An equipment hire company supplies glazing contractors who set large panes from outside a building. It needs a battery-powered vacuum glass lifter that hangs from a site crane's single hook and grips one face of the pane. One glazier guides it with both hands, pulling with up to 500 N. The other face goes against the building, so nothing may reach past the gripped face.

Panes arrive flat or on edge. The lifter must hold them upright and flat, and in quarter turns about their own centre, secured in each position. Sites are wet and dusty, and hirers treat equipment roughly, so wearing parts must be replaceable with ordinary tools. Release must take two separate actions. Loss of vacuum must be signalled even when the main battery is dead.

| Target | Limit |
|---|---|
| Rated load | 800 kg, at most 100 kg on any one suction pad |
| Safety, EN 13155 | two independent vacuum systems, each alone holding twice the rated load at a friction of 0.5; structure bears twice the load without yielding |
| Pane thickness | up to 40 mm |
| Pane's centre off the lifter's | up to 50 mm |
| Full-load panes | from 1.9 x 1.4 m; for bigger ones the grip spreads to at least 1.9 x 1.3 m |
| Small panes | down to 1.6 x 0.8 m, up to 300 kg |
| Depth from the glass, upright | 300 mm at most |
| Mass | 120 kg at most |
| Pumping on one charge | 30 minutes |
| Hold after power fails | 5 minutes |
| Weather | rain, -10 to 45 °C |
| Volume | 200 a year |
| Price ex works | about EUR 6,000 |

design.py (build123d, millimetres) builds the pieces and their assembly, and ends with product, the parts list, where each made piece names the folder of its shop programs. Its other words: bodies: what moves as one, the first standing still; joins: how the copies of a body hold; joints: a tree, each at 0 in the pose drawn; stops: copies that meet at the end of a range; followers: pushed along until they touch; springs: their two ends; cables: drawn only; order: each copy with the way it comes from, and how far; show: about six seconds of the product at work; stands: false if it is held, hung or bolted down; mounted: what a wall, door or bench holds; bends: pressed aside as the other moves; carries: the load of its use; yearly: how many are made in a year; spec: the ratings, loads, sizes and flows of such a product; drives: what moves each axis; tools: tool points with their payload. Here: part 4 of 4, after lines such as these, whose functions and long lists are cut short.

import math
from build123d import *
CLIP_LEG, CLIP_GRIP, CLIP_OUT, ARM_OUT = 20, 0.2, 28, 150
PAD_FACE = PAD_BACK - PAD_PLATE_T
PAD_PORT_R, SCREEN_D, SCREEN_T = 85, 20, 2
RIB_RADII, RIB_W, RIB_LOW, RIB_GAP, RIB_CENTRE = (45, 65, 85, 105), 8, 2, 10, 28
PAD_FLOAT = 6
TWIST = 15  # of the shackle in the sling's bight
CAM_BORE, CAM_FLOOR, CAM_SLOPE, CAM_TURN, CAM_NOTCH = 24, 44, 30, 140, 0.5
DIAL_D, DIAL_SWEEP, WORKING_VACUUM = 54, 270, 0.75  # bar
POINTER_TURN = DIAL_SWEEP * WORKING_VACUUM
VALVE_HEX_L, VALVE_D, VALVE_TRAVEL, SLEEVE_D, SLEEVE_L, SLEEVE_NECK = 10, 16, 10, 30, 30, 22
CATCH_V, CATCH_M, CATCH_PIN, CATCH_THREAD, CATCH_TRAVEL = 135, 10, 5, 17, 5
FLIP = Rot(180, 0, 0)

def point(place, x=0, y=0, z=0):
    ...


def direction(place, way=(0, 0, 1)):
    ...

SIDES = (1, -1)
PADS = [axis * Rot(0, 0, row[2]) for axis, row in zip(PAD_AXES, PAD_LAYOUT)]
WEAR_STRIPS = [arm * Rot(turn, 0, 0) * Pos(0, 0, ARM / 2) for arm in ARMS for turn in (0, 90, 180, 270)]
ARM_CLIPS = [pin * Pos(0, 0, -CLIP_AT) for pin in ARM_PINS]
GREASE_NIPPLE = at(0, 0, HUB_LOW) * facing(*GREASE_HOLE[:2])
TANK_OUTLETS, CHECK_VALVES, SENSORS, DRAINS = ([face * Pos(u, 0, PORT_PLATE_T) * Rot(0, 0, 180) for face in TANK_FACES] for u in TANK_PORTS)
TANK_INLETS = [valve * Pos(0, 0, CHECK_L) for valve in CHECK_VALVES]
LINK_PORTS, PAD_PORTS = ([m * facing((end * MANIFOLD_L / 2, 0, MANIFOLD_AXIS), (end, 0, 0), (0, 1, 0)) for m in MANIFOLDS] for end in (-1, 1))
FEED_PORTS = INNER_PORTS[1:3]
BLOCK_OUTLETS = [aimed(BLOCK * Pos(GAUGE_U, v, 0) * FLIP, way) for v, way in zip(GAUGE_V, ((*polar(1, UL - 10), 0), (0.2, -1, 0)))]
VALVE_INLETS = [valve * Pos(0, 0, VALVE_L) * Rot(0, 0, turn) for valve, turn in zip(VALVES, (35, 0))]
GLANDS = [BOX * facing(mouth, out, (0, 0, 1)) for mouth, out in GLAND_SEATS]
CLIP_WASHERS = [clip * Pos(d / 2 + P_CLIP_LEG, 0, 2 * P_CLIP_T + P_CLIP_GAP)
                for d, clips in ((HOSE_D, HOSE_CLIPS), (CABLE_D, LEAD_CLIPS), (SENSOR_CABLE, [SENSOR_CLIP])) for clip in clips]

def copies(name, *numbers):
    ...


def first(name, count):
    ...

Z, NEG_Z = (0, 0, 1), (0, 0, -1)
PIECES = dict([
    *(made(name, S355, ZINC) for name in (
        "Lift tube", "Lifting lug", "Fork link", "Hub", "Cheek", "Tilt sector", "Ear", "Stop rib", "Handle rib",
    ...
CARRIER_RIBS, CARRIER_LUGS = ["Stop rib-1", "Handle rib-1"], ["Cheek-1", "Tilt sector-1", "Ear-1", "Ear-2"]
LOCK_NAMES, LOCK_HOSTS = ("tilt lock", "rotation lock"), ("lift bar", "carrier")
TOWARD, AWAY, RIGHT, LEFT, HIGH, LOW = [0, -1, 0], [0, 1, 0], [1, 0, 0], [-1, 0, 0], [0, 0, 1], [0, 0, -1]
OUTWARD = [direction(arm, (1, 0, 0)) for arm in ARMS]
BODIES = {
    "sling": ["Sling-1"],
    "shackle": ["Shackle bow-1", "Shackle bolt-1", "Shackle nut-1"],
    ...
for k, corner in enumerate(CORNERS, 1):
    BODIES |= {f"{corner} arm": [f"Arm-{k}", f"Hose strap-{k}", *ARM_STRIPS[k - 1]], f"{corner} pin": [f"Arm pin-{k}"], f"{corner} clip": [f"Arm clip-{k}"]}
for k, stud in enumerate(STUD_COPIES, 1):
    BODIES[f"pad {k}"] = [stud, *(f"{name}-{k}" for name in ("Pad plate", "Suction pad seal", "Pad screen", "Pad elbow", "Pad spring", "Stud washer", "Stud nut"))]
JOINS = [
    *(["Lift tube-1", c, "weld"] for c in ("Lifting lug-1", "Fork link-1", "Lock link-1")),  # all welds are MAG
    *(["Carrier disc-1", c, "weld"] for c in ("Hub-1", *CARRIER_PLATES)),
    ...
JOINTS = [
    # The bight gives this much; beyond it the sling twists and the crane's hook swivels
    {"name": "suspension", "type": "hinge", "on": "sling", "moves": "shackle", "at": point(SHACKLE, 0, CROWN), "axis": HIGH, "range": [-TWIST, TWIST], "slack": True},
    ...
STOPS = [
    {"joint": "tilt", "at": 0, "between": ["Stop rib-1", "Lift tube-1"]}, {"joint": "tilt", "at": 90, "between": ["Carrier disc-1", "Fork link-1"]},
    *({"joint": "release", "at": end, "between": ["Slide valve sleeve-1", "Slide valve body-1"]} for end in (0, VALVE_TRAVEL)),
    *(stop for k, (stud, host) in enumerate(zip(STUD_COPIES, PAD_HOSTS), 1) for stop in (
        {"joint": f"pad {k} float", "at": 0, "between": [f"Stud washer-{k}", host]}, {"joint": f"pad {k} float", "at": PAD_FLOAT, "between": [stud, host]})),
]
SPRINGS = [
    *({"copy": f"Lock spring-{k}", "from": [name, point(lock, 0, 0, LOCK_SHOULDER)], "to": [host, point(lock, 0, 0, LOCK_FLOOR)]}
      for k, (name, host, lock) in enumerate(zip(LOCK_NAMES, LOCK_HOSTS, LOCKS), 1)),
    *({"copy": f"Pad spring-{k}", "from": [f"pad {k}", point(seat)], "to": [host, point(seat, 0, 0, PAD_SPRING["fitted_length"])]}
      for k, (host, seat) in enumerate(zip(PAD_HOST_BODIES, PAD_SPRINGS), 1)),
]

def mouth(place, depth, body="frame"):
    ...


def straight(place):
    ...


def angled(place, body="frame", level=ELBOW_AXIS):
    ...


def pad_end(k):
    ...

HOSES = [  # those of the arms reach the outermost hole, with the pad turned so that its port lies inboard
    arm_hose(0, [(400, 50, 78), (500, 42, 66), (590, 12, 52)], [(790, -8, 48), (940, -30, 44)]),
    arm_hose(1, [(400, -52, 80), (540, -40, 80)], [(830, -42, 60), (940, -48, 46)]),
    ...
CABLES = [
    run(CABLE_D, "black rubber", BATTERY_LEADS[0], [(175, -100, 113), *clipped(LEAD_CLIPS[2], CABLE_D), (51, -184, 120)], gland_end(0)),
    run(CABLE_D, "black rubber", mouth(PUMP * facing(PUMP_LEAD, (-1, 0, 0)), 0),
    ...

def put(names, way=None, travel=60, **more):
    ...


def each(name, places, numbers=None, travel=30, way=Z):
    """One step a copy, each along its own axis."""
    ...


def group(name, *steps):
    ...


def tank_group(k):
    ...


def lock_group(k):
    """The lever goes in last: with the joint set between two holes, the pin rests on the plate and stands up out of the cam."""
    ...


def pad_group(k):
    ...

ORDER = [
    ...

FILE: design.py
    group("pump", put("Vacuum pump-1"), put("Filter nipple-1", OUTWARD[0], 20), put([f"Filter {part}-1" for part in ("head", "bowl", "element")], OUTWARD[0], 20),
          put("Twin elbow-1", OUTWARD[0], 20), *(put([f"Mount rubber-{n}", *copies("Mount stud", 2 * n - 1, 2 * n)], AWAY, 20) for n in range(1, 5)),
          put("Pump plate-1", AWAY, 20), put(first("Mount nut", 4), AWAY, 15)),
    put("@pump", AWAY, 90), put(first("Pump plate screw, thread lock", 3), AWAY, 20),
    put(first("Battery tray", 2), AWAY, 70), *(put(f"Tray screw, thread lock-{n}", path=[[0, 0, -15], [side * 150, 0, 0]]) for n, side in enumerate((1, 1, -1, -1), 1)),
    *(step for k in (0, 1) for step in tank_group(k)),
    put("Battery-1", RIGHT, 180), put("Battery-2", LEFT, 180), put(first("Battery strap", 2), in_place="wound"), put(first("Battery plug", 2), TOWARD, 20),
    put("Box bracket-1", TOWARD, 20), put(first("Bracket screw, thread lock", 2), TOWARD, 20),
    group("control box", put("Control box-1"), *each("Cable gland", GLANDS, travel=15),
          *(put(f"Gland nut-{n}", path=[[10 * c for c in direction(gland, NEG_Z)], [0, -50, 0]]) for n, gland in enumerate(GLANDS, 1))),
    put("@control box", TOWARD, 40), put(first("Box washer", 2), TOWARD, 50), put(first("Box screw, thread lock", 2), TOWARD, 50),
    put("Control board-1", TOWARD, 50), put(first("Board screw", 4), TOWARD, 50),
    group("lid", put("Control lid-1"), put("Main switch-1", TOWARD, 25), put("Switch boot-1", TOWARD, 10), put("Sound vent-1", AWAY, 15),
          put("Siren-1", AWAY, 25), put([*first("Light pipe", 4), "Alarm lens-1"], TOWARD, 40), put("Back-up battery-1", AWAY, 30)),
    put("Lid gasket-1", TOWARD, 10), put("@lid", TOWARD, 40), put(first("Lid screw", 4), TOWARD, 15),
    put([*first("Hose clip", 4), *copies("Sensor clip", 2, 3)], AWAY, 20), put([*first("Lead clip", 4), "Sensor clip-1"], TOWARD, 20),
    put(first("Short clip screw, thread lock", 2), AWAY, 15),
    *each("Clip washer", CLIP_WASHERS, travel=15), *each("Clip screw, thread lock", CLIP_WASHERS, travel=15),
    *(step for k in range(4, 10) for step in pad_group(k)),
    put(["Upper cover-1", "Lower cover-1"], TOWARD, 130), put(first("Cover screw, thread lock", 8), TOWARD, 20),
    group("hub", put("Carrier disc-1"), put("Hub-1", TOWARD, 30), *(put(c, TOWARD, 100) for c in CARRIER_RIBS)),  # bored at this stage
    group("carrier", put("@hub"), *(put(c, TOWARD, 100) for c in CARRIER_LUGS), put("Handle post-1", TOWARD, 30), put("Handle bar-1", RIGHT, 240),
          put("Hub bush-1", AWAY, 40), put("Hub bush-2", TOWARD, 50), put("Grease nipple-1", direction(GREASE_NIPPLE), 15),
          put("Handle grip-1", RIGHT, 110), put("Handle grip-2", LEFT, 110)),
    put("Foot seal-1", TOWARD, 120), put("@carrier", TOWARD, 120),
    group("cap", put("Spindle cap-1"), put("Cap seal-1", AWAY, 15)), put("@cap", TOWARD, 30), put("Spindle screw, thread lock-1", TOWARD, 50),
    group("lift bar", put("Lift tube-1"), put("Lifting lug-1", HIGH, 130), put("Fork link-1", RIGHT, 30), put("Lock link-1", LEFT, 30),
          put("Tilt bush-1", LEFT, 20), put("Tilt bush-2", RIGHT, 20)),
    put("@lift bar", TOWARD, 140), put("Tilt pin-1", RIGHT, 60), put("Tilt pin-2", LEFT, 60),
    *(put(f"{name}-{n}", path=[[-side * travel, 0, 0], [0, -120, 0]]) for name, travel in (("Tilt washer", 20), ("Tilt nut", 16)) for n, side in enumerate(SIDES, 1)),
    *lock_group(0), *lock_group(1),

    *(step for k in range(4) for step in (
        group(f"arm {k + 1}", put(f"Arm-{k + 1}"), *each("Wear strip", WEAR_STRIPS, range(4 * k + 1, 4 * k + 5), 10)),
        put(f"@arm {k + 1}", OUTWARD[k], ARM_OUT), put(f"Arm pin washer-{k + 1}", TOWARD, 20), put(f"Arm pin-{k + 1}", TOWARD, 70),
        put(f"Arm clip-{k + 1}", direction(ARM_CLIPS[k], (-1, 0, 0)), CLIP_OUT), *pad_group(k), put(f"Hose strap-{k + 1}", in_place="wound"))),
    group("rigging", put("Shackle bow-1"), put("Sling-1", in_place="threaded")),  # the endless sling goes over an eye while the bow is open
    put("@rigging", HIGH, 70), put("Shackle bolt-1", LEFT, 85), put("Shackle nut-1", RIGHT, 25),
]


def flow(start, end, **valve):
    """A passage from one hose's end to the next."""
    return {"of": "air", "bar": -WORKING_VACUUM, "in": point(start[1], 0, 0, -3), "out": point(end[1], 0, 0, -3), "bore": 3, **valve}


FLOWS = [
    flow(mouth(PADS[0] * Pos(PAD_PORT_R, 0, PAD_FACE) * FLIP, 0), pad_end(0)),
    flow(straight(PAD_PORTS[1]), straight(FEED_PORTS[0])),
    *(flow(angled(outlet), angled(inlet), open={"release": 0}, shut={"release": VALVE_TRAVEL}) for outlet, inlet in zip(BLOCK_OUTLETS, VALVE_INLETS)),
    *(flow(angled(outlet), angled(inlet)) for outlet, inlet in zip(TANK_OUTLETS, TANK_INLETS)),
]

PAD_LOAD, RATED_LOAD = 100, 800
product = {
    "name": "Crane-hung vacuum glass lifter",
    "yearly": 200,
    "pieces": PIECES,
    "bodies": BODIES,
    "joins": JOINS,
    "joints": JOINTS,
    "stops": STOPS,
    "followers": [{"joint": f"{name}.slide", "between": [f"Lock lever-{k}", f"Lock sleeve-{k}"], "toward": -1} for k, name in enumerate(LOCK_NAMES, 1)],
    "bends": [[f"Arm clip-{k}", f"Arm pin-{k}"] for k in range(1, 5)],
    "springs": SPRINGS,
    "cables": HOSES + CABLES,
    "order": ORDER,
    "drives": [],  # tilted and turned by hand; the only motor is the pump's
    "tools": [{"on": f"Suction pad seal-{k}", "at": point(pad, RIB_CENTRE - 5, 0, RIB_LOW), "payload_kg": PAD_LOAD} for k, pad in enumerate(PADS, 1)],
    "show": [
        *({"move": {f"pad {k} float": travel for k in range(1, 11)}, "seconds": 0.2} for travel in (PAD_FLOAT, 0)),
        {"move": {"rotation lock.turn": CAM_TURN}, "seconds": 0.4}, {"move": {"rotation": 90}, "seconds": 1.6}, {"move": {"rotation lock.turn": 0}, "seconds": 0.3},
        {"move": {"tilt lock.turn": -CAM_TURN}, "seconds": 0.4}, {"move": {"tilt": 90}, "seconds": 1.8}, {"move": {"tilt lock.turn": 0}, "seconds": 0.3},
        {"move": {"suspension": TWIST}, "seconds": 0.6},
        {"move": {"catch": CATCH_TRAVEL}, "seconds": 0.2}, {"move": {"release": VALVE_TRAVEL}, "seconds": 0.3},
        {"move": {"gauge 1": -POINTER_TURN, "gauge 2": -POINTER_TURN}, "seconds": 0.3},
    ],
    "carries": [{"on": first("Pad plate", len(PADS)), "newtons": RATED_LOAD * 9.81}],
    "stands": False,
    "mounted": ["Sling-1"],  # it hangs on the crane's hook
    "spec": {
        "grams": 105000,
        "volts": 12, "watts": 50, "use": "outdoor", "celsius": [-10, 45],
        "flows": FLOWS,
        "loads": [{"on": f"Pad plate-{k}", "newtons": PAD_LOAD * 9.81, "way": LOW, "at": point(pad, 0, 0, PAD_FACE)} for k, pad in enumerate(PADS, 1)],
    },
}
